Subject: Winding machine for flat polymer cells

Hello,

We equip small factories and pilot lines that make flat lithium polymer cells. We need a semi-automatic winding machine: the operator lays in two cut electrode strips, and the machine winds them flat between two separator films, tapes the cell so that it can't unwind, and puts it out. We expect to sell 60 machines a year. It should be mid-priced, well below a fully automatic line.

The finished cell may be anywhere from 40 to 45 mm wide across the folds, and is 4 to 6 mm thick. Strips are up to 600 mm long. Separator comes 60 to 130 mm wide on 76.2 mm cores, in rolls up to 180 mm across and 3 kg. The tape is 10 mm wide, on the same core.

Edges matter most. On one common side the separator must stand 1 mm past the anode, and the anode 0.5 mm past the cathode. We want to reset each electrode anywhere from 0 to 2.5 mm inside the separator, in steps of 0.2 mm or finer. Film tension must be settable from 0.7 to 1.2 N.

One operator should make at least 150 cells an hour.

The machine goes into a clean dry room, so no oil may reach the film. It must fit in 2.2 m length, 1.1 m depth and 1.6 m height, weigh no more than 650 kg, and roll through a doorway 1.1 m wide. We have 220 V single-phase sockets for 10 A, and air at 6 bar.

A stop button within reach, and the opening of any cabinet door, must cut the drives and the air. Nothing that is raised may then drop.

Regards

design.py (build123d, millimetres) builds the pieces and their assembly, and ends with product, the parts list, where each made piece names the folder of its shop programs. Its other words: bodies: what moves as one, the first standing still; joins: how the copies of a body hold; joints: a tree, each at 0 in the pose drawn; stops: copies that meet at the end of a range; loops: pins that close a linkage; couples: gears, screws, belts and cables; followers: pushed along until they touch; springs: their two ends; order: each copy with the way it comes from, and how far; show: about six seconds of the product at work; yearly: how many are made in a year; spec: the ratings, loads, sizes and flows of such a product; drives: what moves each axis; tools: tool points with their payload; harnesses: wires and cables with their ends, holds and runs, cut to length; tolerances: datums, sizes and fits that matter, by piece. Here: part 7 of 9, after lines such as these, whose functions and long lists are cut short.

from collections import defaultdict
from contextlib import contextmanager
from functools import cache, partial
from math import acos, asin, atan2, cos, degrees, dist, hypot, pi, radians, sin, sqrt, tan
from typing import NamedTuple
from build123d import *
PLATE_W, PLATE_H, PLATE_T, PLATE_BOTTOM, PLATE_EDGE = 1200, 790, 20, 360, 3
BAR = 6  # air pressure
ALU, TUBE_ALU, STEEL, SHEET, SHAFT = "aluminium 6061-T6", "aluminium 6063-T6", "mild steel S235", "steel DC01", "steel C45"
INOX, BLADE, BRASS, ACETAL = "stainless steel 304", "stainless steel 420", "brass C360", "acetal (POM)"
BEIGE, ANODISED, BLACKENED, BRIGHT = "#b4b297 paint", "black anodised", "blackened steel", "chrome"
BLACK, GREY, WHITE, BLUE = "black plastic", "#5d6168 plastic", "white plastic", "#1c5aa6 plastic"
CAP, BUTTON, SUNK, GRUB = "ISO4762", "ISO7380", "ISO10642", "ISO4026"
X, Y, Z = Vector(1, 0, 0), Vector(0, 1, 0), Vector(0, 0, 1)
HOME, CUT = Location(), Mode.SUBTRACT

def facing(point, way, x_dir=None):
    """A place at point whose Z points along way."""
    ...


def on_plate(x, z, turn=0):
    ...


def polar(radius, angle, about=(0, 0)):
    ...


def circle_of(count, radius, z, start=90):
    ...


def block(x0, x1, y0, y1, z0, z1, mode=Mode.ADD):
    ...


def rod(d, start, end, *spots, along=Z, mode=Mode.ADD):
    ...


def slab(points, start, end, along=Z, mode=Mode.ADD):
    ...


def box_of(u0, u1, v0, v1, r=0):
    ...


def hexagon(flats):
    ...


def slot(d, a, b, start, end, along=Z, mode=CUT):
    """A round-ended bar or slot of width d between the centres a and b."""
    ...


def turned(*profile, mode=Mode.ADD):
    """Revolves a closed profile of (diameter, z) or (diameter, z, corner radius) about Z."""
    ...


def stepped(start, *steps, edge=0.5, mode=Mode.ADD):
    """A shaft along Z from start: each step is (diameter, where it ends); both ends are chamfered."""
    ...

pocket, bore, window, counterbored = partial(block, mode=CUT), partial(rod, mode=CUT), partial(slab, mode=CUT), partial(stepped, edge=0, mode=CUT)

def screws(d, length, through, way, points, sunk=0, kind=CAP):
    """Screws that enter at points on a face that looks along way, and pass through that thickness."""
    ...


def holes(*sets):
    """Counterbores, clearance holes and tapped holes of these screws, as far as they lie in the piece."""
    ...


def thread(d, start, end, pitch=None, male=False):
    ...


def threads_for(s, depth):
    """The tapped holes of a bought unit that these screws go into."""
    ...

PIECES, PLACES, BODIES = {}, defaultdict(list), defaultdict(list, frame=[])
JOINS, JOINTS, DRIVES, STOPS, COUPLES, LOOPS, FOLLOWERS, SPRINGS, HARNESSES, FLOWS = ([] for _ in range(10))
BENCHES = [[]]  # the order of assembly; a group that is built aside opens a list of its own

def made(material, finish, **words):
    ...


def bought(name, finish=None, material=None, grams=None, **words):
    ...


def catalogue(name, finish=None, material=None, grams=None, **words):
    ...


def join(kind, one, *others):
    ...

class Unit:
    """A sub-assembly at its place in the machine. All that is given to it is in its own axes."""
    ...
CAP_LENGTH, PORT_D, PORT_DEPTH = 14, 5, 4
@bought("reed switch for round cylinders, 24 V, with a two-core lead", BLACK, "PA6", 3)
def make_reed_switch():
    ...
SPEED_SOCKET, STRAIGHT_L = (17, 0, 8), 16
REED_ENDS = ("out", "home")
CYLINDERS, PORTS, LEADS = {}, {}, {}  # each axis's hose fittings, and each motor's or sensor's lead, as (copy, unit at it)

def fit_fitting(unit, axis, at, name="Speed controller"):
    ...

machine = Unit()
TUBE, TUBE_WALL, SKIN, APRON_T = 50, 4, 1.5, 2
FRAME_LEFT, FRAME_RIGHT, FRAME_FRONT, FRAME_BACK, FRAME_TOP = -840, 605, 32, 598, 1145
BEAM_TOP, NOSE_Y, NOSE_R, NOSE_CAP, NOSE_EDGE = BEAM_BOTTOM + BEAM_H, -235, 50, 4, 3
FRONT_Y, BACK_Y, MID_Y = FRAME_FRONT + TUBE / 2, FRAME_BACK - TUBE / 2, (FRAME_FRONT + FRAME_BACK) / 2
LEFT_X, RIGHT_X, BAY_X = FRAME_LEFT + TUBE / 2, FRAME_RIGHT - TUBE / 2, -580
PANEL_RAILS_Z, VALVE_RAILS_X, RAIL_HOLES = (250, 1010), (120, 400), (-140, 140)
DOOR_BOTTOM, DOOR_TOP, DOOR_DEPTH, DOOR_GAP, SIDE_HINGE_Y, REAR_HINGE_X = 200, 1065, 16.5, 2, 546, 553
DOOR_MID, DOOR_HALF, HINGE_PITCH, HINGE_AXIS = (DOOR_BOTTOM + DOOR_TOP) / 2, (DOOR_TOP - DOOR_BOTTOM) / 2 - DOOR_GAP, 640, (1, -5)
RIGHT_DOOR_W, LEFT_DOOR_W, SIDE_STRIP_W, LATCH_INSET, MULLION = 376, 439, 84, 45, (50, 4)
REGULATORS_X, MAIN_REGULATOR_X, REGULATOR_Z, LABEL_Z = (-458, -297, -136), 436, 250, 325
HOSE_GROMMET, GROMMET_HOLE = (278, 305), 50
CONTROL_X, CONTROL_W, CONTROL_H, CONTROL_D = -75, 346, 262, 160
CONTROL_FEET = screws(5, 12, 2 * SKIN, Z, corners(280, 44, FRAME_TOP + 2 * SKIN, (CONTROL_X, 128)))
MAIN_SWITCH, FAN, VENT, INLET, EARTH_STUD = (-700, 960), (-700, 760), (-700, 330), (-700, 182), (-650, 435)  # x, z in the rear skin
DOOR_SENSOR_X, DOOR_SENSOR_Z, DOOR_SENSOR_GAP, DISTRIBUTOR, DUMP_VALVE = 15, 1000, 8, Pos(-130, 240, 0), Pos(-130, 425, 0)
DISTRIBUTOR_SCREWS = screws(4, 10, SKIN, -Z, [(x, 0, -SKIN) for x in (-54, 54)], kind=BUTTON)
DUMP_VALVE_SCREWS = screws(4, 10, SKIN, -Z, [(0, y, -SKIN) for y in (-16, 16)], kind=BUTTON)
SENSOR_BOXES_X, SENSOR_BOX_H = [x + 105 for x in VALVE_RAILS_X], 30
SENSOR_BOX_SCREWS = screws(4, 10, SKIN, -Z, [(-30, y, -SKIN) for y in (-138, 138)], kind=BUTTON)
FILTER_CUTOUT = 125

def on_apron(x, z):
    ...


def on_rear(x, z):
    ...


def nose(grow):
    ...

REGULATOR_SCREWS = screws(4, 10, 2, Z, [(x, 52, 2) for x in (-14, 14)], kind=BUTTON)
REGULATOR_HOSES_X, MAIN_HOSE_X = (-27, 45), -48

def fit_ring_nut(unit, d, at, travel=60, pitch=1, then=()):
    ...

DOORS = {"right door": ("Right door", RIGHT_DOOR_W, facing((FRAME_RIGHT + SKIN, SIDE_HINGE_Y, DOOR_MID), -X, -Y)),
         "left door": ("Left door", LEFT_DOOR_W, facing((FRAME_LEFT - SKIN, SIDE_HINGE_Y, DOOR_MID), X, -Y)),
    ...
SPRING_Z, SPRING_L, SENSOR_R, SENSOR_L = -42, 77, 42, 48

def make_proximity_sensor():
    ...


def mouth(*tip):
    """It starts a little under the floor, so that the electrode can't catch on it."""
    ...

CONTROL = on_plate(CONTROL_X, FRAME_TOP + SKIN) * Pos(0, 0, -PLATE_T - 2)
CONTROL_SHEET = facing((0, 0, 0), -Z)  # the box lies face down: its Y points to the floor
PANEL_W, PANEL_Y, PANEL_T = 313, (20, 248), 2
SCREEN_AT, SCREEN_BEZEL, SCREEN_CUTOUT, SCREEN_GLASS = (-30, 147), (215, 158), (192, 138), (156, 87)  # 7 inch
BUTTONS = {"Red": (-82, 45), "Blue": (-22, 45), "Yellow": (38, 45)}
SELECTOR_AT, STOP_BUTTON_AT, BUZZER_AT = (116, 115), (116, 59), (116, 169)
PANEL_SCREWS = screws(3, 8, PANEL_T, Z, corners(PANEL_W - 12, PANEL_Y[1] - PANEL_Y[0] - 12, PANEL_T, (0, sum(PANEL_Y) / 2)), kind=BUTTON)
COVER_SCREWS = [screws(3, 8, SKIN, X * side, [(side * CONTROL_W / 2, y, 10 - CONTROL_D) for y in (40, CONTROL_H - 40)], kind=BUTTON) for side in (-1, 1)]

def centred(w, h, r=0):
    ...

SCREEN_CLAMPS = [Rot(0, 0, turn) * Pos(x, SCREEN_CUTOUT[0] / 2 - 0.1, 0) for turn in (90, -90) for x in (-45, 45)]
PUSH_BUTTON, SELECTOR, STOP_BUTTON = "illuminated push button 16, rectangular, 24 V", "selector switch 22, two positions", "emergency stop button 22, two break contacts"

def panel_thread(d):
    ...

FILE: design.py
def fit_control_box():
    u = machine.sub(CONTROL)
    u.put("Control box", CONTROL_SHEET, Y)
    machine.screw(CONTROL_FEET)
    machine.nuts(CONTROL_FEET, 150, [Y * 800])
    with u.aside("control panel"):
        u.put("Control panel")
        on = lambda xy: u.sub(Pos(*xy, PANEL_T))
        s = on(SCREEN_AT)
        screen, _ = s.step([s.copy("Touch screen"), s.copy("Screen glass")])
        for at in SCREEN_CLAMPS:
            join("clamp", s.sub(at).put("Screen clamp", way=Y), screen)
        behind = facing((0, 0, -PANEL_T), -Z)
        for (colour, xy), shade in zip(BUTTONS.items(), ("#b5161c", "#1d6fc0", "#e0b012")):
            b, body = on(xy), f"{colour.lower()} button"
            PIECES[f"{colour} button cap"] = catalogue(PUSH_BUTTON, shade + " plastic", "PC")
            b.step([b.copy("Button body"), b.copy(f"{colour} button cap", body=body)])
            fit_ring_nut(b, 16, behind)
            b.joint(body, "slide", (0, 0, 6), -Z, (0, 2))
        for xy, pieces, body, kind, span in ((SELECTOR_AT, ("Selector body", "Selector knob"), "selector", "hinge", (0, 90)), (STOP_BUTTON_AT, ("Stop button body", "Stop button head"), "stop button", "slide", (0, 4))):
            b = on(xy)
            b.step([b.copy(pieces[0]), b.copy(pieces[1], body=body)])
            fit_ring_nut(b, 22, behind)
            b.joint(body, kind, (0, 0, 4), -Z, span)
        on(BUZZER_AT).put("Buzzer")
        fit_ring_nut(on(BUZZER_AT), 22, behind)
    u.screw(PANEL_SCREWS)


def fit_control_box_cover():
    u = machine.sub(CONTROL)
    u.put("Control box cover", Pos(0, 0, -CONTROL_D), -Z)
    for s in COVER_SCREWS:
        u.screw(s)


# ================================================================ air service (origin on the apron, level with the ports)
class Regulator(NamedTuple):
    name: str
    title: str
    out: float  # axis from the apron
    body: float  # across
    knob: tuple  # diameter, top
    bowl: tuple  # diameter, bottom
    colour: str
    grams: int
    port: tuple  # diameter, pitch


G1_8, G1_4 = (9.73, 0.907), (13.16, 1.337)  # ISO 228
BRANCH = Regulator("Regulator", "filter regulator G1/8, 0.5 to 8 bar, with backflow valve", 36, 36, (32, 69), (26, -72), BLACK, 220, G1_8)
MAIN = Regulator("Main regulator", "filter regulator G1/4, 0.5 to 10 bar", 45, 50, (38, 89), (38, -110), BLUE, 420, G1_4)
REGULATOR_PARTS = {"body": ("#c3c5c4 paint", "aluminium A380", 0.55), "knob": (None, "ABS", 0.1), "bracket": ("black paint", STEEL, 0.15),
                   "bowl": ("clear", "PC", 0.1)}  # finish, material, share of the mass
ELBOWS = {"Inlet elbow": (BRANCH, REGULATOR_HOSES_X[0]), "Outlet elbow": (BRANCH, REGULATOR_HOSES_X[1]), "Main elbow": (MAIN, MAIN_HOSE_X)}
GAUGE, BONNET = "pressure gauge 40, 0 to 10 bar, G1/8 at the back", 22  # the thread of the knob's nut and of the bowl


AIR_BORE = 5  # through regulators and elbows


@cache
def make_regulator_part(r, which):
    half, axis, face = r.body / 2, (0, r.out), r.out + r.body / 2
    with BuildPart() as part:
        if which == "body":
            slab(box_of(-half, half, r.out - half, face, 6), -20, 16, Y)
            rod(r.body - 2, 16, 26, axis, along=Y)
            rod(BONNET, 26, 35, axis, along=Y)
            bore(BONNET, -20, -13, axis, along=Y)
            bore(r.port[0], -half, -half + 9, (0, r.out), along=X)
            bore(r.port[0], half - 9, half, (0, r.out), along=X)
            bore(G1_8[0], face - 9, face)
            bore(AIR_BORE, -half, half, (0, r.out), along=X)
            bore(2, r.out, face)
        elif which == "knob":
            rod(r.knob[0] + 8, 28, 35, axis, along=Y)
            rod(r.knob[0], 35, r.knob[1], axis, along=Y)
            fillet(part.edges().sort_by(Axis.Y)[-1], 3)
            bore(BONNET, 28, 36, axis, along=Y)
        elif which == "bracket":
            slab(box_of(-21, 21, 26, 60, 4), 0, 2)
            slab([(-21, 0), (21, 0), (21, r.out + 21, 15), (-21, r.out + 21, 15)], 26, 28, Y)
            bore(BONNET + 0.5, 26, 28, axis, along=Y)
            holes(REGULATOR_SCREWS)
        else:
            rod(r.bowl[0], r.bowl[1], -20, axis, along=Y)
            fillet(part.edges().sort_by(Axis.Y)[0], 7)
            rod(r.bowl[0] + 2, r.bowl[1] + 28, r.bowl[1] + 32, axis, along=Y)  # band
            rod(r.bowl[0] + 3, -30, -20, axis, along=Y)  # collar
            rod(8, r.bowl[1] - 10, r.bowl[1], axis, along=Y)  # drain cock, with its wings and spout
            slot(4, (-10, r.out), (10, r.out), r.bowl[1] - 8, r.bowl[1] - 3, Y, Mode.ADD)
            rod(5, r.bowl[1] - 18, r.bowl[1], axis, along=Y)
            rod(BONNET, -20, -14, axis, along=Y)
    return part.part


@bought(GAUGE, BLACK, "ABS", 40, threads=[thread(G1_8[0], (0, 0, 0), (0, 0, -8), G1_8[1], True)])
def make_gauge():
    with BuildPart() as part:
        stepped(-8, (G1_8[0], 0), (14, 5), (42, 26), edge=1)
        bore(35, 23, 26)
    return part.part


@bought(GAUGE, WHITE, "PC")
def make_gauge_dial():
    with BuildPart() as part:
        rod(35, 23, 24)
        slot(1.6, polar(4, 215), polar(11, 35), 24, 24.6, mode=Mode.ADD)
        with Locations(*[Rot(0, 0, 225 - 27 * k) * Pos(14.5, 0, 24) for k in range(11)]):
            Box(3, 0.6, 0.4, mode=CUT)
    return part.part


@cache
def make_bulkhead_elbow(r, x):
    """From the regulator's port into the apron at x; it runs along X from the body's side."""
    reach = abs(x) - r.body / 2
    with BuildPart() as part:
        rod(r.port[0], -8, 0, along=X)
        rod(r.port[0] + 2.5, 0, reach + 8, along=X)
        rod(13.8, -r.out - 12, 0, (reach, 0))
        bore(6, -r.out - 12, -r.out + 4, (reach, 0))
        bore(AIR_BORE, -r.out, AIR_BORE / 2 + 1, (reach, 0))
        bore(AIR_BORE - 0.5, -8, reach, along=X)
    return part.part


SLIDE_VALVE, SLIDE_VALVE_PORTS = "hand slide valve 3/2 G1/4 with coupling plug", (42, 50)


@bought(SLIDE_VALVE, "nickel", BRASS, 70, threads=[thread(G1_4[0], (0, 0, 0), (0, 0, -8), G1_4[1], True)])
def make_slide_valve():
    with BuildPart() as part:
        stepped(-8, (G1_4[0], 0), (19, 20), (14, 66), (19, 72), (12, 86))
        for end, port in zip((-8, 86), SLIDE_VALVE_PORTS):  # a wall parts the two cross holes
            bore(6, *sorted((end, port + (2 if end < port else -2))))
            bore(4, -7, 7, (0, port), along=X)
    return part.part


@bought(SLIDE_VALVE, "#15508c paint", ALU, 25)
def make_slide_valve_sleeve():
    with BuildPart() as part:
        stepped(26, (29, 32), (26, 60), (29, 66), edge=1)
        bore(14.02, 26, 66)
        bore(22, SLIDE_VALVE_PORTS[0] - 2, SLIDE_VALVE_PORTS[1] + 2)  # bridges the cross holes
    return part.part


@made("aluminium 5052-H32", "#d8cf4a paint")
def make_label_plate():
    """Self-adhesive."""
    with BuildPart() as part:
        slab(centred(42, 13, 2), 0, 1)
    return part.part


@bought("rubber grommet for a 50 hole", "black rubber", "rubber EPDM")
def make_hose_grommet():
    with BuildPart() as part:
        stepped(-APRON_T - 3, (GROMMET_HOLE + 6, -APRON_T), (GROMMET_HOLE, 0), (GROMMET_HOLE + 8, 4), edge=1)
        bore(GROMMET_HOLE - 6, -APRON_T - 3, 4)
    return part.part


HOSE_BLOCK, HOSE_BLOCK_PORTS = on_plate(514, 402), range(-35, 36, 14)
HOSE_BLOCK_SCREWS = screws(4, 35, 22, Z, [(x, 0, 22) for x in (-46, 46)])


@made(ALU, ANODISED)
def make_hose_block():
    with BuildPart() as part:
        block(-52, 52, -10, 10, 0, 22)
        bore(PORT_D, -2, 10, *[(x, 13) for x in HOSE_BLOCK_PORTS], along=Y)
        bore(3, 0, 14, *[(x, 1) for x in HOSE_BLOCK_PORTS])
        bore(PORT_D, 0, 6, *[(x, 1) for x in HOSE_BLOCK_PORTS])
        holes(HOSE_BLOCK_SCREWS)
    return part.part


@bought("push-in fitting, straight, M5 to 4 mm hose", "nickel", BRASS, 4, threads=[thread(PORT_D, (0, 0, 0), (0, 0, -3.5), male=True)])
def make_straight_fitting():
    with BuildPart() as part:
        stepped(-3.5, (PORT_D, 0), (9, STRAIGHT_L))
        counterbored(-3.5, (2.5, 4), (4, STRAIGHT_L))
    return part.part


VALVES, VALVE_PITCH, VALVE_PORT, VALVE_TOP, SOCKETS, SOCKET_PITCH = 12, 17.5, 9, 71, 11, 19
VALVE_SOCKET, VALVE_INLET_X, VALVE_INLETS, DISTRIBUTOR_PORTS = (7, 115, 57), -46, ((-60, 15), (60, 15)), range(-36, 37, 18)
VALVE_SCREWS = screws(5, 25, 30 + SKIN, Z, [(0, y, 30) for y in RAIL_HOLES], 12)


def valve_y(station):
    return (station - (VALVES - 1) / 2) * VALVE_PITCH


def socket_y(number):
    return (number - (SOCKETS - 1) / 2) * SOCKET_PITCH


@bought("valve manifold, 12 stations in two pressure zones (5/2 double-solenoid valves, twin 3/2 valve, ejectors with vacuum switches), 24 V 1 W a coil", "aluminium", ALU, 2100)
def make_valve_manifold():
    with BuildPart() as part:
        block(-30, 30, RAIL_HOLES[0] - 10, RAIL_HOLES[1] + 10, 0, 30)
        for k in range(VALVES):
            y = valve_y(k)
            block(-28, 28, y - 8, y + 8, 30, 57)
            block(28, 70, y - 7.5, y + 7.5, 33, 60)
            rod(9, 57, VALVE_TOP, (-VALVE_PORT, y), (VALVE_PORT, y))
            bore(4, 59, VALVE_TOP, (-VALVE_PORT, y), (VALVE_PORT, y))
        block(-28, 42, VALVE_SOCKET[1] - 9, VALVE_SOCKET[1] + 9, 30, VALVE_SOCKET[2])
        rod(12, VALVE_INLET_X, -30, *VALVE_INLETS, along=X)
        bore(6, VALVE_INLET_X, -30, *VALVE_INLETS, along=X)
        rod(12, 30, 52, *VALVE_INLETS, along=X)  # silencers
        holes(VALVE_SCREWS)
    return part.part


@bought("sensor box, 11 sockets M8 with two signals each, D-sub 25, brass inserts M4", "#e0b012 plastic", "PBT-GF30", 240, threads=threads_for(SENSOR_BOX_SCREWS, 10))
def make_sensor_box():
    with BuildPart() as part:
        slab(box_of(-37, 14, -145, 145, 4), 0, 10)
        slab(box_of(-14, 14, -108, 132, 4), 6, SENSOR_BOX_H - 6)
        rod(8, SENSOR_BOX_H - 6, SENSOR_BOX_H, *[(0, socket_y(k)) for k in range(SOCKETS)])
        block(-28, 28, VALVE_SOCKET[1] - 4, VALVE_SOCKET[1] + 14, 0, SENSOR_BOX_H)
        holes(SENSOR_BOX_SCREWS)
    return part.part


@bought("push-in distributor, five ports for 6 mm hose, brass inserts M4", BLACK, "PBT-GF30", 45, threads=threads_for(DISTRIBUTOR_SCREWS, 10))
def make_air_distributor():
    with BuildPart() as part:
        block(-60, 60, -10, 10, 0, 20)
        rod(12, 20, 28, *[(x, 0) for x in DISTRIBUTOR_PORTS])
        bore(6, 8, 28, *[(x, 0) for x in DISTRIBUTOR_PORTS])
        bore(6, DISTRIBUTOR_PORTS[0], DISTRIBUTOR_PORTS[-1], (0, 9), along=X)
        holes(DISTRIBUTOR_SCREWS)
    return part.part


DUMP_PORTS, DUMP_LEAD = [facing((44 * side, 0, 26), X * side) for side in (1, -1)], facing((0, -15, 95), -Y)


@bought("soft-start and dump valve 3/2, G1/4, normally closed, with silencer and 6 mm push-in fittings, 24 V 3 W", "#c3c5c4 paint", "aluminium A380", 420, threads=threads_for(DUMP_VALVE_SCREWS, 10))
def make_dump_valve():
    """It vents all the air behind it whenever the safety relay drops, and lets it back slowly"""
    reach, _, height = DUMP_PORTS[0].position
    with BuildPart() as part:
        slab(centred(56, 46, 5), 0, 70)
        slab(centred(30, 30, 3), 70, 110)  # solenoid
        rod(13, -reach, reach, (0, height), along=X)
        rod(18, 23, 60, (14, 50), along=Y)  # silencer
        bore(6, -reach, reach, (0, height), along=X)
        holes(DUMP_VALVE_SCREWS)
    return part.part


def fit_air():
    join("glue", "Apron-1", *machine.each("Label plate", [on_apron(x, LABEL_Z) for x in REGULATORS_X], -Y))
    for r, x in (*[(BRANCH, x) for x in REGULATORS_X], (MAIN, MAIN_REGULATOR_X)):
        u, half = machine.sub(on_apron(x, REGULATOR_Z)), r.body / 2
        ports = [thread(d, Vector(0, 0, r.out) + way * half, Vector(0, 0, r.out) + way * (half - 9), pitch) for way, (d, pitch) in ((X, r.port), (-X, r.port), (Z, G1_8))]
        upright = lambda a, b, male=False: thread(BONNET, (0, a, r.out), (0, b, r.out), 1.5, male)
        threads = {"body": [*ports, upright(26, 35, True), upright(-20, -13)], "knob": [upright(28, 36)], "bowl": [upright(-20, -14, True)]}
        for which, (finish, material, share) in REGULATOR_PARTS.items():
            PIECES[f"{r.name} {which}"] = catalogue(r.title, finish or r.colour, material, round(share * r.grams), threads=threads.get(which))
        with u.aside(f"regulator at {x}"):
            u.step([u.copy(f"{r.name} {which}") for which in REGULATOR_PARTS])
            join("glue", *u.step([u.copy(name, Pos(0, 0, r.out + half)) for name in ("Gauge", "Gauge dial")]))  # the dial comes fixed in its gauge
            for name, (owner, dx) in ELBOWS.items():
                if owner == r:
                    side = 1 if dx > 0 else -1
                    PIECES[name] = catalogue(f"long push-in elbow {abs(dx)} x {r.out}, 6 mm hose", "nickel", BRASS, 30, threads=[thread(r.port[0], (0, 0, 0), (-8, 0, 0), r.port[1], True)])
                    elbow = u.put(name, Pos(side * half, 0, r.out) * Rot(0, 0, 90 - 90 * side), X * side)
                    PORTS.setdefault(name, []).append((elbow, u.sub(facing((dx, 0, -12), -Z))))
            if r == MAIN:
                v = u.sub(facing((half, 0, r.out), X))
                v.step([v.copy("Slide valve"), v.copy("Slide valve sleeve", body="air valve")])
                v.joint("air valve", "slide", (0, 0, 45), -Z, (0, 6))
                FLOWS.append({"of": "air", "bar": BAR, "in": v.point(0, 0, 84), "out": PORTS["Main elbow"][0][1].point(0, 0, -2), "open": {"air valve": 0}, "shut": {"air valve": 6}, "bore": 3})
        u.screw(REGULATOR_SCREWS, travel=12)
    machine.put("Hose grommet", on_apron(*HOSE_GROMMET), "opened")
    u = machine.sub(HOSE_BLOCK)
    with u.aside("hose block"):
        u.put("Hose block")
        for x in HOSE_BLOCK_PORTS:
            fit_fitting(u, "block front", facing((x, 10, 13), Y), "Straight fitting")
            fit_fitting(u, "block rear", facing((x, 1, 0), -Z), "Straight fitting")
            u.through_plate(11, x, 1, 0)
    u.to_plate(HOSE_BLOCK_SCREWS)
    FLOWS.append({"of": "air", "bar": BAR, **{end: PORTS[side][-1][1].point(0, 0, -2) for end, side in (("in", "block rear"), ("out", "block front"))}, "bore": 2})
    for name, at, s in (("Air distributor", DISTRIBUTOR, DISTRIBUTOR_SCREWS), ("Dump valve", DUMP_VALVE, DUMP_VALVE_SCREWS), *[("Sensor box", Pos(x, MID_Y, 0), SENSOR_BOX_SCREWS) for x in SENSOR_BOXES_X]):
        u = machine.sub(at * Pos(0, 0, BEAM_TOP + SKIN))
        u.put(name, way=[Z * 100, Y * 700])
        u.screw(s)
    for x in VALVE_RAILS_X:
        u = machine.sub(Pos(x, MID_Y, BEAM_TOP + SKIN))
        u.put("Valve manifold", way=[Z * 60, Y * 700])
        u.screw(VALVE_SCREWS, travel=100, then=[Y * 700])


# ================================================================ electrics in the left bay (origin in the middle of the backplate
BACKPLATE, BACKPLATE_SIZE, BACKPLATE_T = facing((BAY_X - TUBE / 2 - 2, 338, sum(PANEL_RAILS_Z) / 2), -X, -Y), (400, 800), 2
DIN_RAILS_Y, DIN_RAIL_L, DIN_RAIL, DUCTS_Y, DUCT = (300, 120, -290), 340, (35, 7.5, 1), (210, 30, -215), (360, 40, 60)
DUCT_CATCH, BOND_Z = 0.5, (560, 760)  # the earth strap's studs on the door and on the frame
SERVO_DRIVE_X, SERVO_AXES_X = -80, (-60, 0, 60)  # for needle A, the turret and needle B
BACKPLATE_SCREWS = screws(5, 12, BACKPLATE_T, Z, [(338 - MID_Y - s, z - sum(PANEL_RAILS_Z) / 2, 0) for s in RAIL_HOLES for z in PANEL_RAILS_Z])
DIN_RAIL_SCREWS = screws(4, 10, DIN_RAIL[2], Z, [(x, 0, DIN_RAIL[2]) for x in (-160, 160)], kind=BUTTON)
DUCT_SCREWS = screws(4, 10, 2, Z, [(x, 0, 2) for x in (-150, 150)], kind=BUTTON)


class Device(NamedTuple):
    title: str
    size: tuple  # width, height, depth
    finish: str
    grams: int
    places: list


RAIL_DEVICES = {"Circuit breaker": Device("miniature circuit breaker, two poles, C10, 230 V", (36, 82, 72), WHITE, 220, [(-125, 300)]),
                "Contactor": Device("contactor 12 A with mirror contact, coil 24 V", (45, 77, 86), GREY, 340, [(-75, 300), (-28, 300)]),
                "Safety relay": Device("safety relay 24 V, six two-channel inputs, monitored reset and contactor feedback", (45, 99, 114), "#e0b012 plastic", 300, [(20, 300)]),
                "Power supply": Device("power supply 230 V to 24 V 10 A", (63, 125, 114), "aluminium", 1000, [(80, 300)]),
                "Fuse block": Device("electronic fuse block 24 V, four channels: 6, 3, 2 and 1 A", (36, 90, 98), "#8d9094 plastic", 160, [(136, 300)]),
                "Controller": Device("programmable controller 24 V, 36 inputs, 24 outputs, two analogue inputs, six pulse axes", (175, 90, 80), GREY, 650, [(-55, 120)]),
                "Extension module": Device("controller extension 24 V, 48 inputs and 48 outputs on four D-sub 25 and terminals", (122, 90, 80), GREY, 440, [(101, 120)]),
                "Terminal strip": Device("24 terminals 2.5 mm2 with six earth terminals and end stops", (140, 48, 47), "#8d9094 plastic", 260, [(-74, -290), (74, -290)])}
PLATE_DEVICES = {"Servo drive": Device("three-axis servo drive 230 V, 400 W an axis", (165, 165, 150), BLACK, 2400, [(SERVO_DRIVE_X, -92)]),
                 "Stepper driver": Device("three-axis stepper driver 24 V, 4 A an axis", (150, 118, 76), BLACK, 800, [(100, -92)])}

DEVICES = {**RAIL_DEVICES, **PLATE_DEVICES}


def device_screws(device):
    return screws(4, 10, 3, Z, [(0, side * (device.size[1] / 2 + 7), 3) for side in (-1, 1)], kind=BUTTON)


@made("galvanised steel DX51D", "zinc steel")
def make_backplate():
    with BuildPart() as part:
        slab(centred(*BACKPLATE_SIZE, 5), -BACKPLATE_T, 0)
        holes(BACKPLATE_SCREWS, DIN_RAIL_SCREWS.at(*[Pos(0, y, 0) for y in DIN_RAILS_Y]), DUCT_SCREWS.at(*[Pos(0, y, 0) for y in DUCTS_Y]),
              *[device_screws(d).at(*[Pos(*p, 0) for p in d.places]) for d in PLATE_DEVICES.values()])
    return part.part


@bought("DIN rail 35 x 7.5, 340 long", "zinc steel", STEEL)
def make_mounting_rail():
    w, h, t = DIN_RAIL
    side = [(13.5, 0), (13.5, h - t), (w / 2, h - t), (w / 2, h), (13.5 - t, h), (13.5 - t, t)]
    with BuildPart() as part:
        slab(side + [(-y, z) for y, z in reversed(side)], -DIN_RAIL_L / 2, DIN_RAIL_L / 2, X)
        holes(DIN_RAIL_SCREWS)
    return part.part


@bought("slotted wiring duct 40 x 60, 360 long", "#8d9094 plastic", "PVC")
def make_wiring_duct():
    length, w, h = DUCT
    with BuildPart() as part:
        block(-length / 2, length / 2, -w / 2, w / 2, 0, h)
        pocket(-length / 2, length / 2, 2 - w / 2, w / 2 - 2, 2, h)
        with Locations(*[(20 * k, 0, h / 2 + 10) for k in range(-8, 9)]):
            Box(10, w, h, mode=CUT)
        for side in (-1, 1):
            pocket(-length / 2, length / 2, side * (w / 2 - DUCT_CATCH), side * w / 2, h - 5, h - 3)
        holes(DUCT_SCREWS)
    return part.part


@bought("cover for a wiring duct 40, 360 long", "#8d9094 plastic", "PVC")
def make_duct_cover():
    length, w, h = DUCT
    side = [(w / 2, h), (w / 2, h - 3), (w / 2 - DUCT_CATCH, h - 3), (w / 2, h - 5), (w / 2 + 1.2, h - 5), (w / 2 + 1.2, h + 1.2)]
    with BuildPart() as part:
        slab(side + [(-y, z) for y, z in reversed(side)], -length / 2, length / 2, X)
    return part.part


@cache
def make_device(name):
    device = DEVICES[name]
    w, h, depth = device.size
    with BuildPart() as part:
        if name in RAIL_DEVICES:
            block(-w / 2, w / 2, -h / 2, h / 2, 3, 0.7 * depth)
            block(-w / 2, w / 2, -0.28 * h, 0.28 * h, 0.7 * depth, depth)
            pocket(-w / 2, w / 2, -DIN_RAIL[0] / 2, DIN_RAIL[0] / 2, DIN_RAIL[1] - DIN_RAIL[2], DIN_RAIL[1])
            window([(-DIN_RAIL[0] / 2, 3), (DIN_RAIL[0] / 2, 3), (DIN_RAIL[0] / 2 - 0.6, 6.5), (0.6 - DIN_RAIL[0] / 2, 6.5)], -w / 2, w / 2, X)  # catches
            for side in (-1, 1):
                pocket(-w / 2, w / 2, side * (DIN_RAIL[0] / 2 + 1.5), side * (DIN_RAIL[0] / 2 + 3), 3, 18)
        else:
            block(-w / 2, w / 2, -h / 2, h / 2, 0, depth)
            block(-w / 2, w / 2, -h / 2 - 13, h / 2 + 13, 0, 3)
            holes(device_screws(device))
    return part.part


def filter_housing():
    """Louvred grille and housing; its two wings snap behind the skin."""
    half = FILTER_CUTOUT / 2
    slab(centred(148, 148, 6), 0, 8)
    with Locations(*[(0, 9 * k, 4) for k in range(-5, 6)]):
        Box(92, 5, 8, mode=CUT)
    slab(centred(FILTER_CUTOUT - 0.2, FILTER_CUTOUT - 0.2, 4), -SKIN, 0)
    slab(centred(120, 120, 6), -SKIN - 25, -SKIN)
    for side in (-1, 1):
        pocket(side * 60, side * half, -11, 11, -SKIN, 0)
        slab([(side * x, z - SKIN) for x, z in ((58.8, -25), (60, -25), (half + 0.5, 0), (half - 0.7, 0))], -10, 10, Y)


@bought("snap-in filter fan 148, 24 V 4 W", BLACK, "PC-ABS V0", 260)
def make_fan():
    with BuildPart() as part:
        filter_housing()
        turned((44, -SKIN - 22), (114, -SKIN - 22), (114, 0), (44, 0), mode=CUT)
        bore(30, -SKIN - 25, -SKIN - 22, *circle_of(6, 39, 0))
    return part.part


@bought("snap-in exit filter 148", BLACK, "PC-ABS V0", 110)
def make_filter_grille():
    with BuildPart() as part:
        filter_housing()
        bore(114, -SKIN - 25, 0)
    return part.part


MAIN_SWITCH_TITLE = "main switch 22, two poles 20 A, lockable"


@bought(MAIN_SWITCH_TITLE, "#e0b012 plastic", "PA6", 90, threads=panel_thread(22))
def make_main_switch():
    with BuildPart() as part:
        slab(centred(64, 64, 5), 0, 8)
        stepped(-55, (21, -12), (22, 0), edge=0)
        bore(12.1, -10, 8)
    return part.part


@bought(MAIN_SWITCH_TITLE, "#d3222a plastic", "PA6", 20)
def make_main_switch_handle():
    with BuildPart() as part:
        stepped(-10, (12, 8.2), (46, 16))
        slot(10, (0, -18), (0, 18), 16, 32, mode=Mode.ADD)
    return part.part


@bought("cable gland M20", BLACK, "PA6", 12, threads=[thread(20, (0, 0, 0), (0, 0, -10), 1.5, True)])
def make_cable_gland():
    with BuildPart() as part:
        stepped(-10, (20, 0), (23, 24), edge=1)
        slab(hexagon(24), 0, 5)
        bore(9, -10, 24)
    return part.part


@bought("weld stud M5 x 16 with collar, for the earth wire", "zinc steel", STEEL, threads=[thread(5, (0, 0, 3), (0, 0, 16), male=True)])
def make_earth_stud():
    with BuildPart() as part:
        stepped(0, (12, 3), (5, 16))
    return part.part


DOOR_SWITCH = "coded magnetic safety switch M12, two contacts, 24 V, 8 mm"


@bought(DOOR_SWITCH, "#d3222a plastic", "PBT-GF30", 30, threads=[thread(12, (0, 0, 0), (0, 0, -40), 1, True)])
def make_door_switch():
    return make_proximity_sensor()


@bought("coded magnet for the safety switch, potted, to glue on", "#d3222a plastic", "PBT-GF30", 4)
def make_door_magnet():
    with BuildPart() as part:
        stepped(0, (16, 4))
    return part.part


EARTH_RINGS = {}


def fit_earth_stud(name, host, at, then=(), body="frame"):
    """A stud with its nut; the wire of the ring terminal between them leaves along the X of at."""
    u = machine.sub(at, body)
    stud = machine.put("Earth stud", at, [u.axis() * 100, *then], body=body)
    join("weld", host, stud)  # welded on before painting, and masked
    u.nut(5, [Pos(0, 0, 4)], 20)
    EARTH_RINGS[name] = {"on": stud, "by": "ring M5", "at": u.point(0, 0, 3), "out": u.way(X), "row": u.way(Z)}


def fit_electrics():
    fit_earth_stud("earth", SKINS["rear door 1"], facing((EARTH_STUD[0], FRAME_BACK, EARTH_STUD[1]), -Y, -Z), [-X * 400])
    for name, (_, width, at) in DOORS.items():
        u = machine.sub(Pos(0, 0, DOOR_SENSOR_Z - DOOR_MID) * at * facing((width - DOOR_SENSOR_X, 0, DOOR_SENSOR_GAP), -Z))
        LEADS[name] = u.put("Door switch", travel=60, way=-Z), u.sub(facing((0, 0, -SENSOR_L), -Z))
        fit_ring_nut(u, 12, facing((0, 0, DOOR_SENSOR_GAP - DOOR_DEPTH - MULLION[1]), -Z), 40, then=[-X * 80, Z * 300])
    for name, at in (("Fan", FAN), ("Filter grille", VENT)):
        join("snap", machine.sub(on_rear(*at)).put(name), SKINS["rear door 1"])
    u = machine.sub(BACKPLATE)
    with u.aside("backplate", travel=600):
        u.put("Backplate")
        rails = dict(zip(DIN_RAILS_Y, u.each("Mounting rail", [Pos(0, y, 0) for y in DIN_RAILS_Y])))
        u.screw(DIN_RAIL_SCREWS.at(*[Pos(0, y, 0) for y in DIN_RAILS_Y]))
        u.each("Wiring duct", [Pos(0, y, 0) for y in DUCTS_Y])
        u.screw(DUCT_SCREWS.at(*[Pos(0, y, 0) for y in DUCTS_Y]))
        for name, device in DEVICES.items():
            PIECES[name] = catalogue(device.title, device.finish, "PC-ABS V0", device.grams)
            copies = u.each(name, [Pos(*p, 0) for p in device.places])
            if name in RAIL_DEVICES:
                join("snap", rails[device.places[0][1]], *copies)
            else:
                u.screw(device_screws(device).at(*[Pos(*p, 0) for p in device.places]))
    u.screw(BACKPLATE_SCREWS)
    fit_earth_stud("frame stud", "Post-5", facing((LEFT_X + 12, FRAME_BACK - TUBE, BOND_Z[1]), -Y, -Z), [-X * 400])
    behind = facing((0, 0, -SKIN), -Z)
    u = machine.sub(on_rear(*MAIN_SWITCH))
    u.step([u.copy("Main switch"), u.copy("Main switch handle", body="main switch")])
    fit_ring_nut(u, 22, behind)
    u.joint("main switch", "hinge", (0, 0, 4), Z, (0, 90))
    u = machine.sub(on_rear(*INLET))
    u.put("Cable gland")
    fit_ring_nut(u, 20, behind, 15, 1.5)


# ================================================================ hoses and cables (in the machine's axes)
# Mains 220 V 7 A, 1.5 mm2: gland, terminals, main switch, breaker C10; through two contactors in series to the three-axis servo drive (400 W an axis); to the supply, 24 V 10 A.
# Earth: a wire and a terminal of its own each for the stud on the rear skin, the servo drive and the supply; a 2.5 mm2 strap from the frame to the door of the electrics' bay.
# 24 V, from the fuse block: 6 A through both contactors' third poles to the stepper driver; 3 A through the safety relay to the dump valve (0.13 A) and to the extension module
# for 42 valve coils (0.04 A each) and the conveyor motor (0.3 A); 2 A, never switched, to controller, inputs, screen, safety relay and fan; 1 A to the sensors' terminals.
# Winding and index servos: 4 x 0.75 screened and an encoder cable each, from their axes of the drive. Unwind motors: 4 x 0.34, drum motor and its index: 7 x 0.34, from their drivers.
# Conveyor motor and dump valve: 2 x 0.34; dancer (0 to 10 V) and tape sensors: 3 x 0.14; all from the terminal strips. Valves: a 25-core cable each from the extension module.
# Reed switches, two on each cylinder: 2 x 0.14 along its hoses to one M8 plug on the sensor box beside its valve; electrode and needle sensors: 3 x 0.14 to the same boxes;
# a 25-core cable from each box to the extension module.
# The stop button and the four door switches (4 x 0.14), two channels each, drop the safety relay: both contactors open, the dump valve vents the air, the rod locks catch,
# and the double-solenoid valves stay as they are, so that nothing strokes but the cell gripper, which its spring shuts if it is open. Only the blue button resets it, and only while both contactors' mirror contacts are shut.
# Air, 6 bar: slide valve, main regulator, dump valve, distributor, branch regulators, two manifolds, in 6 mm hose; a pair of 4 mm hoses to each cylinder,
# one to each rod lock, and one from an ejector of its own to each of the six suction faces.
VALVE_ORDER = (("upper nip", "knife", "rod locks", "steady cylinder", "upper shuttle", "lower shuttle", "index lock", "winding fork",
                "upper shuttle vacuum", "lower shuttle vacuum", "upper hold", "lower hold"),
               ("lower nip", "anvil", "drum lift", "tape swing", "tape knife", "tape puller", "tape gripper", "suction vacuum", "drum vacuum", "cell gripper", "unloader", "taping fork"))
SOCKET_ORDER = (("upper nip", "knife", "steady cylinder", "amplifier", "upper shuttle", "lower shuttle", "index lock", "winding fork", "upper electrode", "lower electrode"),
                ("lower nip", "anvil", "drum lift", "tape swing", "tape knife", "tape puller", None, None, None, "unloader", "taping fork"))
VALVE_OF, SOCKET_OF = ({axis: (bank, k) for bank, row in enumerate(order) for k, axis in enumerate(row)} for order in (VALVE_ORDER, SOCKET_ORDER))
HOSE, WHITE_HOSE, SUPPLY_HOSE = {"kind": "black PU hose 4x2.5", "d": 4}, {"kind": "white PU hose 4x2.5", "d": 4}, {"kind": "black PU hose 6x4", "d": 6}
SPIRAL, TIE_MOUNT_H, FLOOR_Z = "spiral", 6, BEAM_TOP + SKIN
MAINS_Z, CONTROL_Z, TRUNK_X, SIGNAL = 22, 38, 215, "0.25 mm2 "  # on the backplate: how high the wires lie; where they pass the ducts' ends
STEPPER_CABLE = ("4x0.34 flex cable", 5, {"A+": "black", "A-": "green", "B+": "red", "B-": "blue"}, 2)  # kind, diameter, cores, amps
INDEX_CORES = {"5V": "brown", "GND": "white", "index": "grey"}  # of a motor's sensor
DRUM_CABLE = ("7x0.34 flex cable", 5.8, {**STEPPER_CABLE[2], **INDEX_CORES}, 2)
SERVO_CABLE = ("4x0.75 screened cable", 7, {"U": "red", "V": "white", "W": "black", "PE": "green-yellow"}, 2.8)
ENCODER_CABLE = ("4x0.14 screened cable", 4.6, {"5V": "red", "GND": "black", "D+": "blue", "D-": "violet"}, 0.2)
SENSOR_CABLE = ("3x0.14 cable", 3.5, {"24V": "brown", "0V": "blue", "out": "black"}, 0.05)
DOOR_CABLE = ("4x0.14 cable", 3.8, {"S11": "brown", "S12": "white", "S21": "blue", "S22": "black"}, 0.02)
REED_CABLE = {"kind": "2x0.14 flex cable", "d": 2.6}
BELT_CABLE = ("2x0.34 cable", 4, {"+": "red", "-": "black"}, 0.3)
CUT_LENGTHS = {  # free lengths between ends and holds
    # Upper hoses
    "upper nip A to nip loop": 255, "upper valves to upper nip valve A": 105, "upper nip B to nip loop": 90, "upper valves to upper nip valve B": 105,
    "upper valves to upper nip plug": 165, "upper nip out to nip loop": 270, "upper nip home to nip loop": 130, "knife A to knife loop": 265,
    "upper valves to knife valve A": 110, "knife B to knife loop": 54, "upper valves to knife valve B": 110, "upper valves to knife plug": 170, "knife out to knife loop": 280,
    "knife home to knife loop": 80, "steady cylinder A to steady": 145, "upper valves to steady cylinder valve A": 135, "steady cylinder B to steady": 95,
    "upper valves to steady cylinder valve B": 135, "upper valves to steady cylinder plug": 180, "steady cylinder out to steady": 160, "steady cylinder home to steady": 110,
    "upper valves to amplifier plug": 195, "amplifier to steady": 125, "upper nip lock to plate": 190, "upper valves to rod locks valve A": 120, "knife lock to plate": 240,
    "upper valves to rod locks valve B": 120, "nip loop to loops": 96, "knife loop to loops": 215, "loops to plate": 255, "plate to gantry rear": 385,
    "gantry rear to gantry front": 155, "gantry front to steady": 77, "plate to post top": 260, "post top to post foot": 445, "post foot to upper valves": 270,
    # Steady fibre
    "fibre head to fibre amplifier": 295,
    # Shuttle hoses
    "upper shuttle A to upper shuttle": 75, "shuttle valves to upper shuttle valve A": 125, "upper shuttle B to upper shuttle": 140,
    "shuttle valves to upper shuttle valve B": 140, "shuttle valves to upper shuttle plug": 230, "upper shuttle out to upper shuttle": 125,
    "upper shuttle home to upper shuttle": 145, "upper shuttle vacuum to upper shuttle": 190, "shuttle valves to upper shuttle vacuum valve A": 155,
    "upper hold to upper shuttle": 365, "shuttle valves to upper hold valve A": 180, "upper shuttle to upper chute": 63, "upper chute to shuttle top": 485,
    "shuttle top to shuttles": 200, "shuttle valves to upper electrode plug": 250, "upper electrode to shuttle top": 410, "lower shuttle A to lower shuttle": 75,
    "shuttle valves to lower shuttle valve A": 130, "lower shuttle B to lower shuttle": 140, "shuttle valves to lower shuttle valve B": 140,
    "shuttle valves to lower shuttle plug": 230, "lower shuttle out to lower shuttle": 125, "lower shuttle home to lower shuttle": 145,
    "lower shuttle vacuum to lower shuttle": 190, "shuttle valves to lower shuttle vacuum valve A": 170, "lower hold to lower shuttle": 365,
    "shuttle valves to lower hold valve A": 195, "lower shuttle to lower chute": 63, "lower chute to shuttles": 470, "shuttle valves to lower electrode plug": 260,
    "lower electrode to shuttles": 385, "shuttles to shuttle valves": 380,
    # Turret hoses
    "index lock A to lock": 70, "turret valves to index lock valve A": 120, "index lock B to lock": 67, "turret valves to index lock valve B": 115,
    "turret valves to index lock plug": 170, "index lock out to lock": 80, "index lock home to lock": 80, "winding fork A to left fork": 115,
    "turret valves to winding fork valve A": 115, "winding fork B to left fork": 90, "turret valves to winding fork valve B": 115, "turret valves to winding fork plug": 175,
    "winding fork out to left fork": 120, "winding fork home to left fork": 95, "lock to turret top": 175, "turret top to left fork": 225, "left fork to turret foot": 71,
    "turret foot to turret valves": 435,
    # Unloader hoses
    "cell gripper A to gripper": 50, "right valves to cell gripper valve A": 125, "cell gripper B to gripper": 51, "right valves to cell gripper valve B": 120,
    "unloader A to unloader ports": 90, "right valves to unloader valve A": 120, "unloader B to unloader ports": 230, "right valves to unloader valve B": 115,
    "right valves to unloader plug": 160, "unloader out to unloader ports": 115, "unloader home to unloader ports": 235, "taping fork A to right fork": 150,
    "right valves to taping fork valve A": 120, "taping fork B to right fork": 110, "right valves to taping fork valve B": 115, "right valves to taping fork plug": 160,
    "taping fork out to right fork": 155, "taping fork home to right fork": 110, "gripper to unloader arm": 115, "unloader arm to unloader bush": 310,
    "unloader ports to unloader bush": 130, "unloader bush to right fork": 105, "right fork to right side": 175, "right side to right valves": 500,
    # Tape hose
    "tape 1 to block 1": 385, "tape 2 to block 2": 285, "tape 3 to block 3": 370, "tape 4 to block 4": 340, "tape 5 to block 5": 235, "tape 6 to block 6": 240,
    # Block hoses
    "block rear 1 to block rail": 59, "block valves to drum vacuum valve A": 145, "block rear 2 to block rail": 52, "block valves to suction vacuum valve A": 135,
    "block rear 3 to block rail": 50, "block valves to tape gripper valve A": 130, "block rear 4 to block rail": 54, "block valves to tape gripper valve B": 120,
    "block rear 5 to block rail": 61, "block valves to tape knife valve A": 130, "block rear 6 to block rail": 72, "block valves to tape knife valve B": 120,
    "block rail to block valves": 305,
    # Lower hoses
    "lower nip A to nip ports": 68, "lower valves to lower nip valve A": 110, "lower nip B to nip ports": 180, "lower valves to lower nip valve B": 120,
    "lower valves to lower nip plug": 210, "lower nip out to nip ports": 95, "lower nip home to nip ports": 170, "anvil A to anvil ports": 205,
    "lower valves to anvil valve A": 115, "anvil B to anvil ports": 36, "lower valves to anvil valve B": 125, "lower valves to anvil plug": 215, "anvil out to anvil ports": 210,
    "anvil home to anvil ports": 85, "drum lift A to lift ports": 190, "lower valves to drum lift valve A": 125, "drum lift B to lift ports": 39,
    "lower valves to drum lift valve B": 130, "lower valves to drum lift plug": 215, "drum lift out to lift ports": 195, "drum lift home to lift ports": 70,
    "tape swing A to swing ports": 160, "lower valves to tape swing valve A": 130, "tape swing B to swing ports": 60, "lower valves to tape swing valve B": 140,
    "lower valves to tape swing plug": 220, "tape swing out to swing ports": 170, "tape swing home to swing ports": 110, "lower valves to tape knife plug": 230,
    "tape knife out to cutter leads": 95, "tape knife home to cutter leads": 70, "tape puller A to puller nose": 67, "lower valves to tape puller valve A": 155,
    "tape puller B to puller tail": 75, "lower valves to tape puller valve B": 160, "lower valves to tape puller plug": 240, "tape puller out to puller nose": 85,
    "tape puller home to puller tail": 85, "nip ports to apron": 455, "anvil ports to apron": 255, "lift ports to apron": 335, "drum motor to apron": 580,
    "swing ports to sling": 505, "cutter leads to sling": 520, "puller nose to sling": 540, "puller tail to sling": 685, "tape sensor to sling": 685, "sling to apron": 150,
    "apron to apron rail": 110, "apron rail to inside": 76, "inside to lower valves": 125, "inside to lower hoses floor 1": 445,
    "lower hoses floor 1 to lower hoses floor 2": 240, "lower hoses floor 2 to lower hoses floor 3": 230, "lower hoses floor 3 to lower bay": 340,
    "lower bay to drum motor plug": 230, "lower bay to tape sensor plug": 140,
    # Air supply
    "air 1 to user 1": 465, "air 2 to user 2": 330, "air 3 to user 3": 255, "air 4 to user 4": 415, "air 5 to user 5": 715, "air 6 to user 6": 735, "air 7 to user 7": 490,
    "air 8 to user 8": 595, "air 9 to user 9": 815,
    # Motor cables
    "winding A servo to winding A leads": 72, "motor bay to winding A servo plug": 205, "winding A encoder to winding A leads": 70, "motor bay to winding A encoder plug": 270,
    "index servo to index leads": 110, "motor bay to index servo plug": 190, "index encoder to index leads": 110, "motor bay to index encoder plug": 255,
    "upper unwind to unwind tie": 280, "unwind tie to unwinds": 300, "motor bay to upper unwind plug": 275, "lower unwind to unwinds": 295, "motor bay to lower unwind plug": 300,
    "conveyor to conveyor post": 445, "conveyor post to conveyor floor": 545, "conveyor floor to floor right": 630, "motor bay to conveyor plug": 190,
    "winding A leads to drive plate": 285, "drive plate to servos": 555, "index leads to servos": 175, "servos to floor right": 215, "floor right to motor cables floor 1": 270,
    "motor cables floor 1 to motor cables floor 2": 240, "motor cables floor 2 to motor cables floor 3": 230, "motor cables floor 3 to motor bay": 425,
    "unwinds to motor cables floor 3": 610, "winding B servo to winding B leads": 115, "winding B encoder to winding B leads": 115, "winding B leads to servos": 230,
    "motor bay to winding B servo plug": 200, "motor bay to winding B encoder plug": 260,

    # Supply cord
    "cord terminals to gland": 245, "gland to cord": 35,
    # Mains
    "mains duct 1 to mains duct 2": 220, "mains duct 2 to mains duct 3": 290, "mains duct 1 to mains top": 215, "earth to mains duct 3": 100, "breaker out to mains top": 52,
    "contactor 1 in to mains top": 110, "contactor 2 in to mains top": 160, "supply in to mains top": 270, "switch to mains top": 120,
    # Control wiring
    "control duct 1 to control duct 2": 220, "control duct 2 to control duct 3": 290,
    # Roof cables
    "screen to panel": 165, "stop button to panel": 150, "selector to panel": 175, "buzzer to panel": 215, "red button to panel": 120, "blue button to panel": 80,
    "yellow button to panel": 85, "panel terminals to roof bay": 320, "stop terminals to roof bay": 120, "right door to roof right": 305, "right door plug to roof bay": 165,
    "rear door 1 to roof": 440, "rear door 1 plug to roof bay": 160, "rear door 2 to roof": 425, "rear door 2 plug to roof bay": 185, "left door to roof bay": 250,
    "left door plug to roof bay": 180, "roof right to roof": 445, "roof to roof middle": 76, "roof middle to roof left": 290, "roof left to roof bay": 355, "panel to roof": 145,
    # Floor cables
    "valve bank 1 to valve cables": 130, "valve bank 1 plug to floor bay": 355, "valve bank 2 to valve cables": 555, "valve bank 2 plug to floor bay": 370,
    "sensor box 1 to valve cables": 315, "sensor box 1 plug to floor bay": 340, "sensor box 2 to valve cables": 685, "sensor box 2 plug to floor bay": 360,
    "upper dancer to dancers": 485, "upper dancer plug to floor bay": 210, "lower dancer to dancers": 270, "lower dancer plug to floor bay": 195,
    "dump valve to floor cables floor 2": 215, "dump valve plug to floor bay": 290, "valve cables to floor cables floor 1": 200,
    "floor cables floor 1 to floor cables floor 2": 240, "floor cables floor 2 to floor cables floor 3": 230, "floor cables floor 3 to floor bay": 540,
    "dancers to floor cables floor 1": 395,
    # Door bond
    "frame stud to door stud": 210,
}


PLATE_BUSH = 25


@bought(f"snap-in cable bushing for a {PLATE_BUSH} hole", BLACK, "PA6")
def make_plate_bush():
    d = PLATE_BUSH
    with BuildPart() as part:
        tip = -PLATE_T - 3
        turned((d - 4, tip), (d - 1, tip), (d + 0.8, -PLATE_T), (d, -PLATE_T), (d, 0), (d + 4, 0), (d + 4, 2, 0.5), (d - 4, 2))
        for w, h in ((1, d), (d, 1)):  # slits let the barb through
            pocket(-w, w, -h, h, tip, -8)
    return part.part


def fit_bush(x, z):
    """Lines a hole in the main plate; gives a point before it and one behind."""
    u = machine.sub(on_plate(x, z))
    u.through_plate(PLATE_BUSH)
    join("snap", u.put("Plate bush", way=[Z * 30, Z * 400]), MAIN_PLATE)
    return (x, -8, z), (x, PLATE_T + 4, z)


@bought("cable tie mount 20, self-adhesive", BLACK, "PA6")
def make_tie_mount():
    with BuildPart() as part:
        slab(centred(20, 20, 2), 0, 2)
        block(-7, 7, -4, 4, 2, TIE_MOUNT_H)
        pocket(-3, 3, -4, 4, 2, TIE_MOUNT_H - 1.5)
    return part.part


def on_device(copy, face, x=0, y=0):
    """A place on the front (Z), top (Y) or bottom (-Y) of a device on the backplate."""
    piece, k = copy.rsplit("-", 1)
    _, h, depth = DEVICES[piece].size
    at = facing((x, y, depth), Z, X if piece in RAIL_DEVICES else Y) if face == Z else facing((x, face.Y * h / 2, y), face)
    return copy, Unit(PLACES[piece][int(k) - 1] * at)


class Harness:
    """Ends, the places where runs part or are tied, and the runs between them."""

    def __init__(self, name):
        self.name, self.ends, self.holds, self.runs, self.cables, self.wires, self.pins = name, {}, {}, [], [], [], defaultdict(list)

    def __enter__(self):
        return self

    def __exit__(self, *_):
        HARNESSES.append({"name": self.name, "after": BENCHES[0][-1]["put"][0], "ends": self.ends, "holds": self.holds, "runs": self.runs, "cables": self.cables, "wires": self.wires})

    def branch(self, name, at, along, tie=None):
        self.holds[name] = {"at": machine.point(*at), "along": machine.way(Vector(along).normalized()), **({"tie": tie} if tie else {})}

    def mount(self, name, host, at, out, along, bundle, way=Y, body=None):
        copy = machine.put("Tie mount", facing(at, out, along), [out * (100 if out.Z else 25), way * 700], body=body)
        join("glue", copy, host)
        self.branch(name, Vector(at) + out * (TIE_MOUNT_H + bundle / 2), along, copy)

    def end(self, name, place, by="fitting", shift=0):
        copy, u = place
        self.ends[name] = {"on": copy, "by": by, "at": u.point(shift, 0, 0), "out": u.way(Z), **({} if by == "fitting" else {"row": u.way(X)})}

    def run(self, *via, **words):
        """Names of ends and holds, with the points by which the fitter leads the run between them."""
        names, row = [v for v in via if isinstance(v, str)], []
        for v in via:
            row += [machine.point(*v)] if v not in names else [v] if v == names[-1] else [v, CUT_LENGTHS.get(f"{v} to {names[names.index(v) + 1]}", 0)]
        self.runs.append({"via": row, **words} if words else row)

    def hose(self, a, b, sort=HOSE):
        self.cables.append({**sort, "from": a, "to": b})

    def valve(self, axis, port, inside):
        bank, station = VALVE_OF[axis]
        at = Pos(VALVE_RAILS_X[bank] + VALVE_PORT * (1 if port == "B" else -1), MID_Y + valve_y(station), FLOOR_Z + VALVE_TOP)
        self.end(f"{axis} valve {port}", (f"Valve manifold-{bank + 1}", machine.sub(at)))
        self.run(inside, f"{axis} valve {port}")
        return f"{axis} valve {port}"

    def sensor_plug(self, name, inside):
        bank, number = SOCKET_OF[name]
        self.end(name + " plug", (f"Sensor box-{bank + 1}", machine.sub(Pos(SENSOR_BOXES_X[bank], MID_Y + socket_y(number), FLOOR_Z + SENSOR_BOX_H))), "M8 4")
        self.ends[name + " plug"].update(keyed="a label with the socket's number", fitted_in_place=True)
        self.run(inside, name + " plug")
        return name + " plug"

    def sensor(self, name, lead, inside, *via):
        """A three-wire sensor on a sensor box. IEC 61076-2-104: pin 1 is 24 V, pin 3 is 0 V, pin 4 the signal."""
        self.end(name, LEADS[lead], "lead")
        self.sensor_plug(name, inside)
        self.run(name, *via)
        self.cores(name, SENSOR_CABLE, "134")

    def pair(self, axis, outside, inside, nose=(), tail=(), tail_to=None, sort=HOSE):
        """A cylinder's two hoses: by the points nose and tail to the branch outside, and from the branch inside to its valve. Its switches' leads go with them."""
        ways = [*nose, outside], [*tail, tail_to or outside]
        for port, place, way in zip("AB", PORTS[axis], ways):
            self.end(f"{axis} {port}", place)
            self.run(f"{axis} {port}", *way)
            self.hose(f"{axis} {port}", self.valve(axis, port, inside), sort)
        if f"{axis} home" in LEADS:
            self.switches(axis, inside, *ways)

    def switches(self, axis, inside, *ways):
        """The leads of a cylinder's two reed switches: by these ways into the bundle, and from the branch inside to their socket."""
        plug = self.sensor_plug(axis, inside)
        for end, pin, way in zip(REED_ENDS, "42", ways):
            name = f"{axis} {end}"
            self.end(name, LEADS[name], "lead")
            self.ends[name]["fitted_in_place"] = True
            self.run(name, *way)
            self.cables.append({**REED_CABLE, "from": name, "to": plug, "cores": [["24V", "1", "1", "brown", 0.01], [name, "2", pin, "blue", 0.01]]})

    def cable(self, name, sort, lead, device, x, y, shift=0):
        """From a motor's or sensor's lead to a plug on the front of a device on the backplate."""
        *_, cores, amps = sort
        self.end(name, LEADS[lead], "solder" if lead == "conveyor" else "lead", shift)
        self.end(name + " plug", on_device(device, Z, x, y), f"pluggable {5.08 if amps > 1 else 3.81} {len(cores)}")
        self.cores(name, sort)

    def cores(self, name, sort, pins="1234567"):
        kind, d, cores, amps = sort
        self.ends[name + " plug"].update(keyed="coding pins and a label", fitted_in_place=True)
        self.cables.append({"kind": kind, "d": d, "from": name, "to": name + " plug",
                            "cores": [[f"{name} {net}", str(n + 1), pins[n], colour, min(amps, 0.2) if net in INDEX_CORES else amps] for n, (net, colour) in enumerate(cores.items())]})

    def terminals(self, name, place, *via, pitch=5, **words):
        """Screw terminals, and the run from them."""
        self.end(name, place, "ferrule")
        self.ends[name]["pitch"] = pitch
        self.run(name, *via, **words)

    def ducts(self, name, side, height, *rows):
        """For each duct the terminals (name, device, slot, height) whose wires it takes to its end at this side, where a tied trunk joins them."""
        p, mouths = Unit(BACKPLATE).point, [f"{name} duct {k + 1}" for k in range(len(rows))]
        for mouth, y, row in zip(mouths, DUCTS_Y, rows):
            self.branch(mouth, p(side * DUCT[0] / 2, y, height), Y)
            for end, device, x, z in row:
                piece, k = device.rsplit("-", 1)
                device_x, device_y = DEVICES[piece].places[int(k) - 1]
                way = 1 if device_y < y else -1
                self.terminals(end, on_device(device, Y * way, x - device_x, z), p(x, y - way * 14, z), p(x + side * 14, y, z), mouth, pitch=3.5, dressed=True)
        for k in range(len(rows) - 1):
            self.run(mouths[k], p(side * TRUNK_X, DUCTS_Y[k] - 35, height), p(side * TRUNK_X, DUCTS_Y[k + 1] + 35, height), mouths[k + 1], cover="ties")
        return mouths

    def net(self, net, size, amps, *ends):
        """Wires from each of these ends to the next; an end gives each of its nets a pin."""
        for end in ends:
            self.pins[end] += [net] * (net not in self.pins[end])
        pins = [f"{end}.{self.pins[end].index(net) + 1}" for end in ends]
        self.wires += [[net, a, b, size, amps] for a, b in zip(pins, pins[1:])]

    def star(self, net, size, hub, *ends):
        """A wire to each of these ends from a terminal of its own on the hub."""
        for end in ends:
            for name in (hub, end):
                self.pins[name].append(net)
            self.wires.append([net, *[f"{name}.{len(self.pins[name])}" for name in (hub, end)], size, 0])


def fit_upper_hoses():
    before, behind = fit_bush(133, 1065)
    with Harness("Upper hoses") as h:
        for name, z in (("post top", 950), ("post foot", 520)):
            h.mount(name, "Post-3", (TUBE / 2, FRONT_Y, z), X, -Z, 18)
        h.branch("nip loop", (113, -222, 1272), (-0.15, 0, -1))
        h.branch("knife loop", (205, -243, 1356), (-0.85, 0, -0.5))
        h.branch("loops", (117, -225, 1180), (0.15, 0.15, -1))
        h.branch("plate", (before[0], -35, before[2]), Y)
        h.branch("gantry rear", (311, -85, 1003), -Y, "Gantry arm-1")
        h.branch("gantry front", (311, -235, 1003), -Y, "Gantry arm-1")
        h.branch("steady", (298, -300, 985), (-0.4, -0.5, -0.8))
        h.branch("upper valves", (115, 190, 320), (0, 0.8, -0.6))
        h.pair("upper nip", "nip loop", "upper valves", [(155, -242, 1215), (140, -232, 1290)], [(140, -222, 1300)])
        h.pair("knife", "knife loop", "upper valves", [(252, -256, 1300)], [])
        h.pair("steady cylinder", "steady", "upper valves", [(280, -325, 915)], [(278, -308, 940)])
        h.sensor("amplifier", "amplifier lead", "upper valves", (303, -295, 930), "steady")
        for name, port, via in (("upper nip lock", "A", [(138, -130, 1035)]), ("knife lock", "B", [(226, -150, 1072), (200, -90, 1080), (150, -80, 1072)])):
            h.end(name, PORTS[name][0])
            h.run(name, *via, "plate")
            h.hose(name, h.valve("rod locks", port, "upper valves"))
        h.run("nip loop", "loops", cover=SPIRAL)
        h.run("knife loop", (150, -252, 1305), (126, -242, 1250), "loops", cover=SPIRAL)
        h.run("loops", (140, -170, 1085), "plate", cover=SPIRAL)
        h.run("plate", (160, -75, 1105), (244, -40, 1134), (305, -30, 1103), (326, -30, 1051), "gantry rear", "gantry front", (308, -275, 1004), "steady", cover=SPIRAL)
        h.run("plate", behind, (100, 75, 1050), "post top", "post foot", (70, 110, 420), "upper valves", cover=SPIRAL)


def fit_fibre():
    with Harness("Steady fibre") as h:
        h.end("fibre head", LEADS["fibre head"], "lead")
        h.end("fibre amplifier", LEADS["fibre amplifier"], "screw")
        h.run("fibre head", (212, -281, 785), (200, -282, 745), (215, -284, 712), (255, -284, 703), (295, -282, 745), "fibre amplifier", cover="grey sleeve")
        h.cables.append({"kind": "plastic fibre, twin", "d": 2.2, "from": "fibre head", "to": "fibre amplifier"})
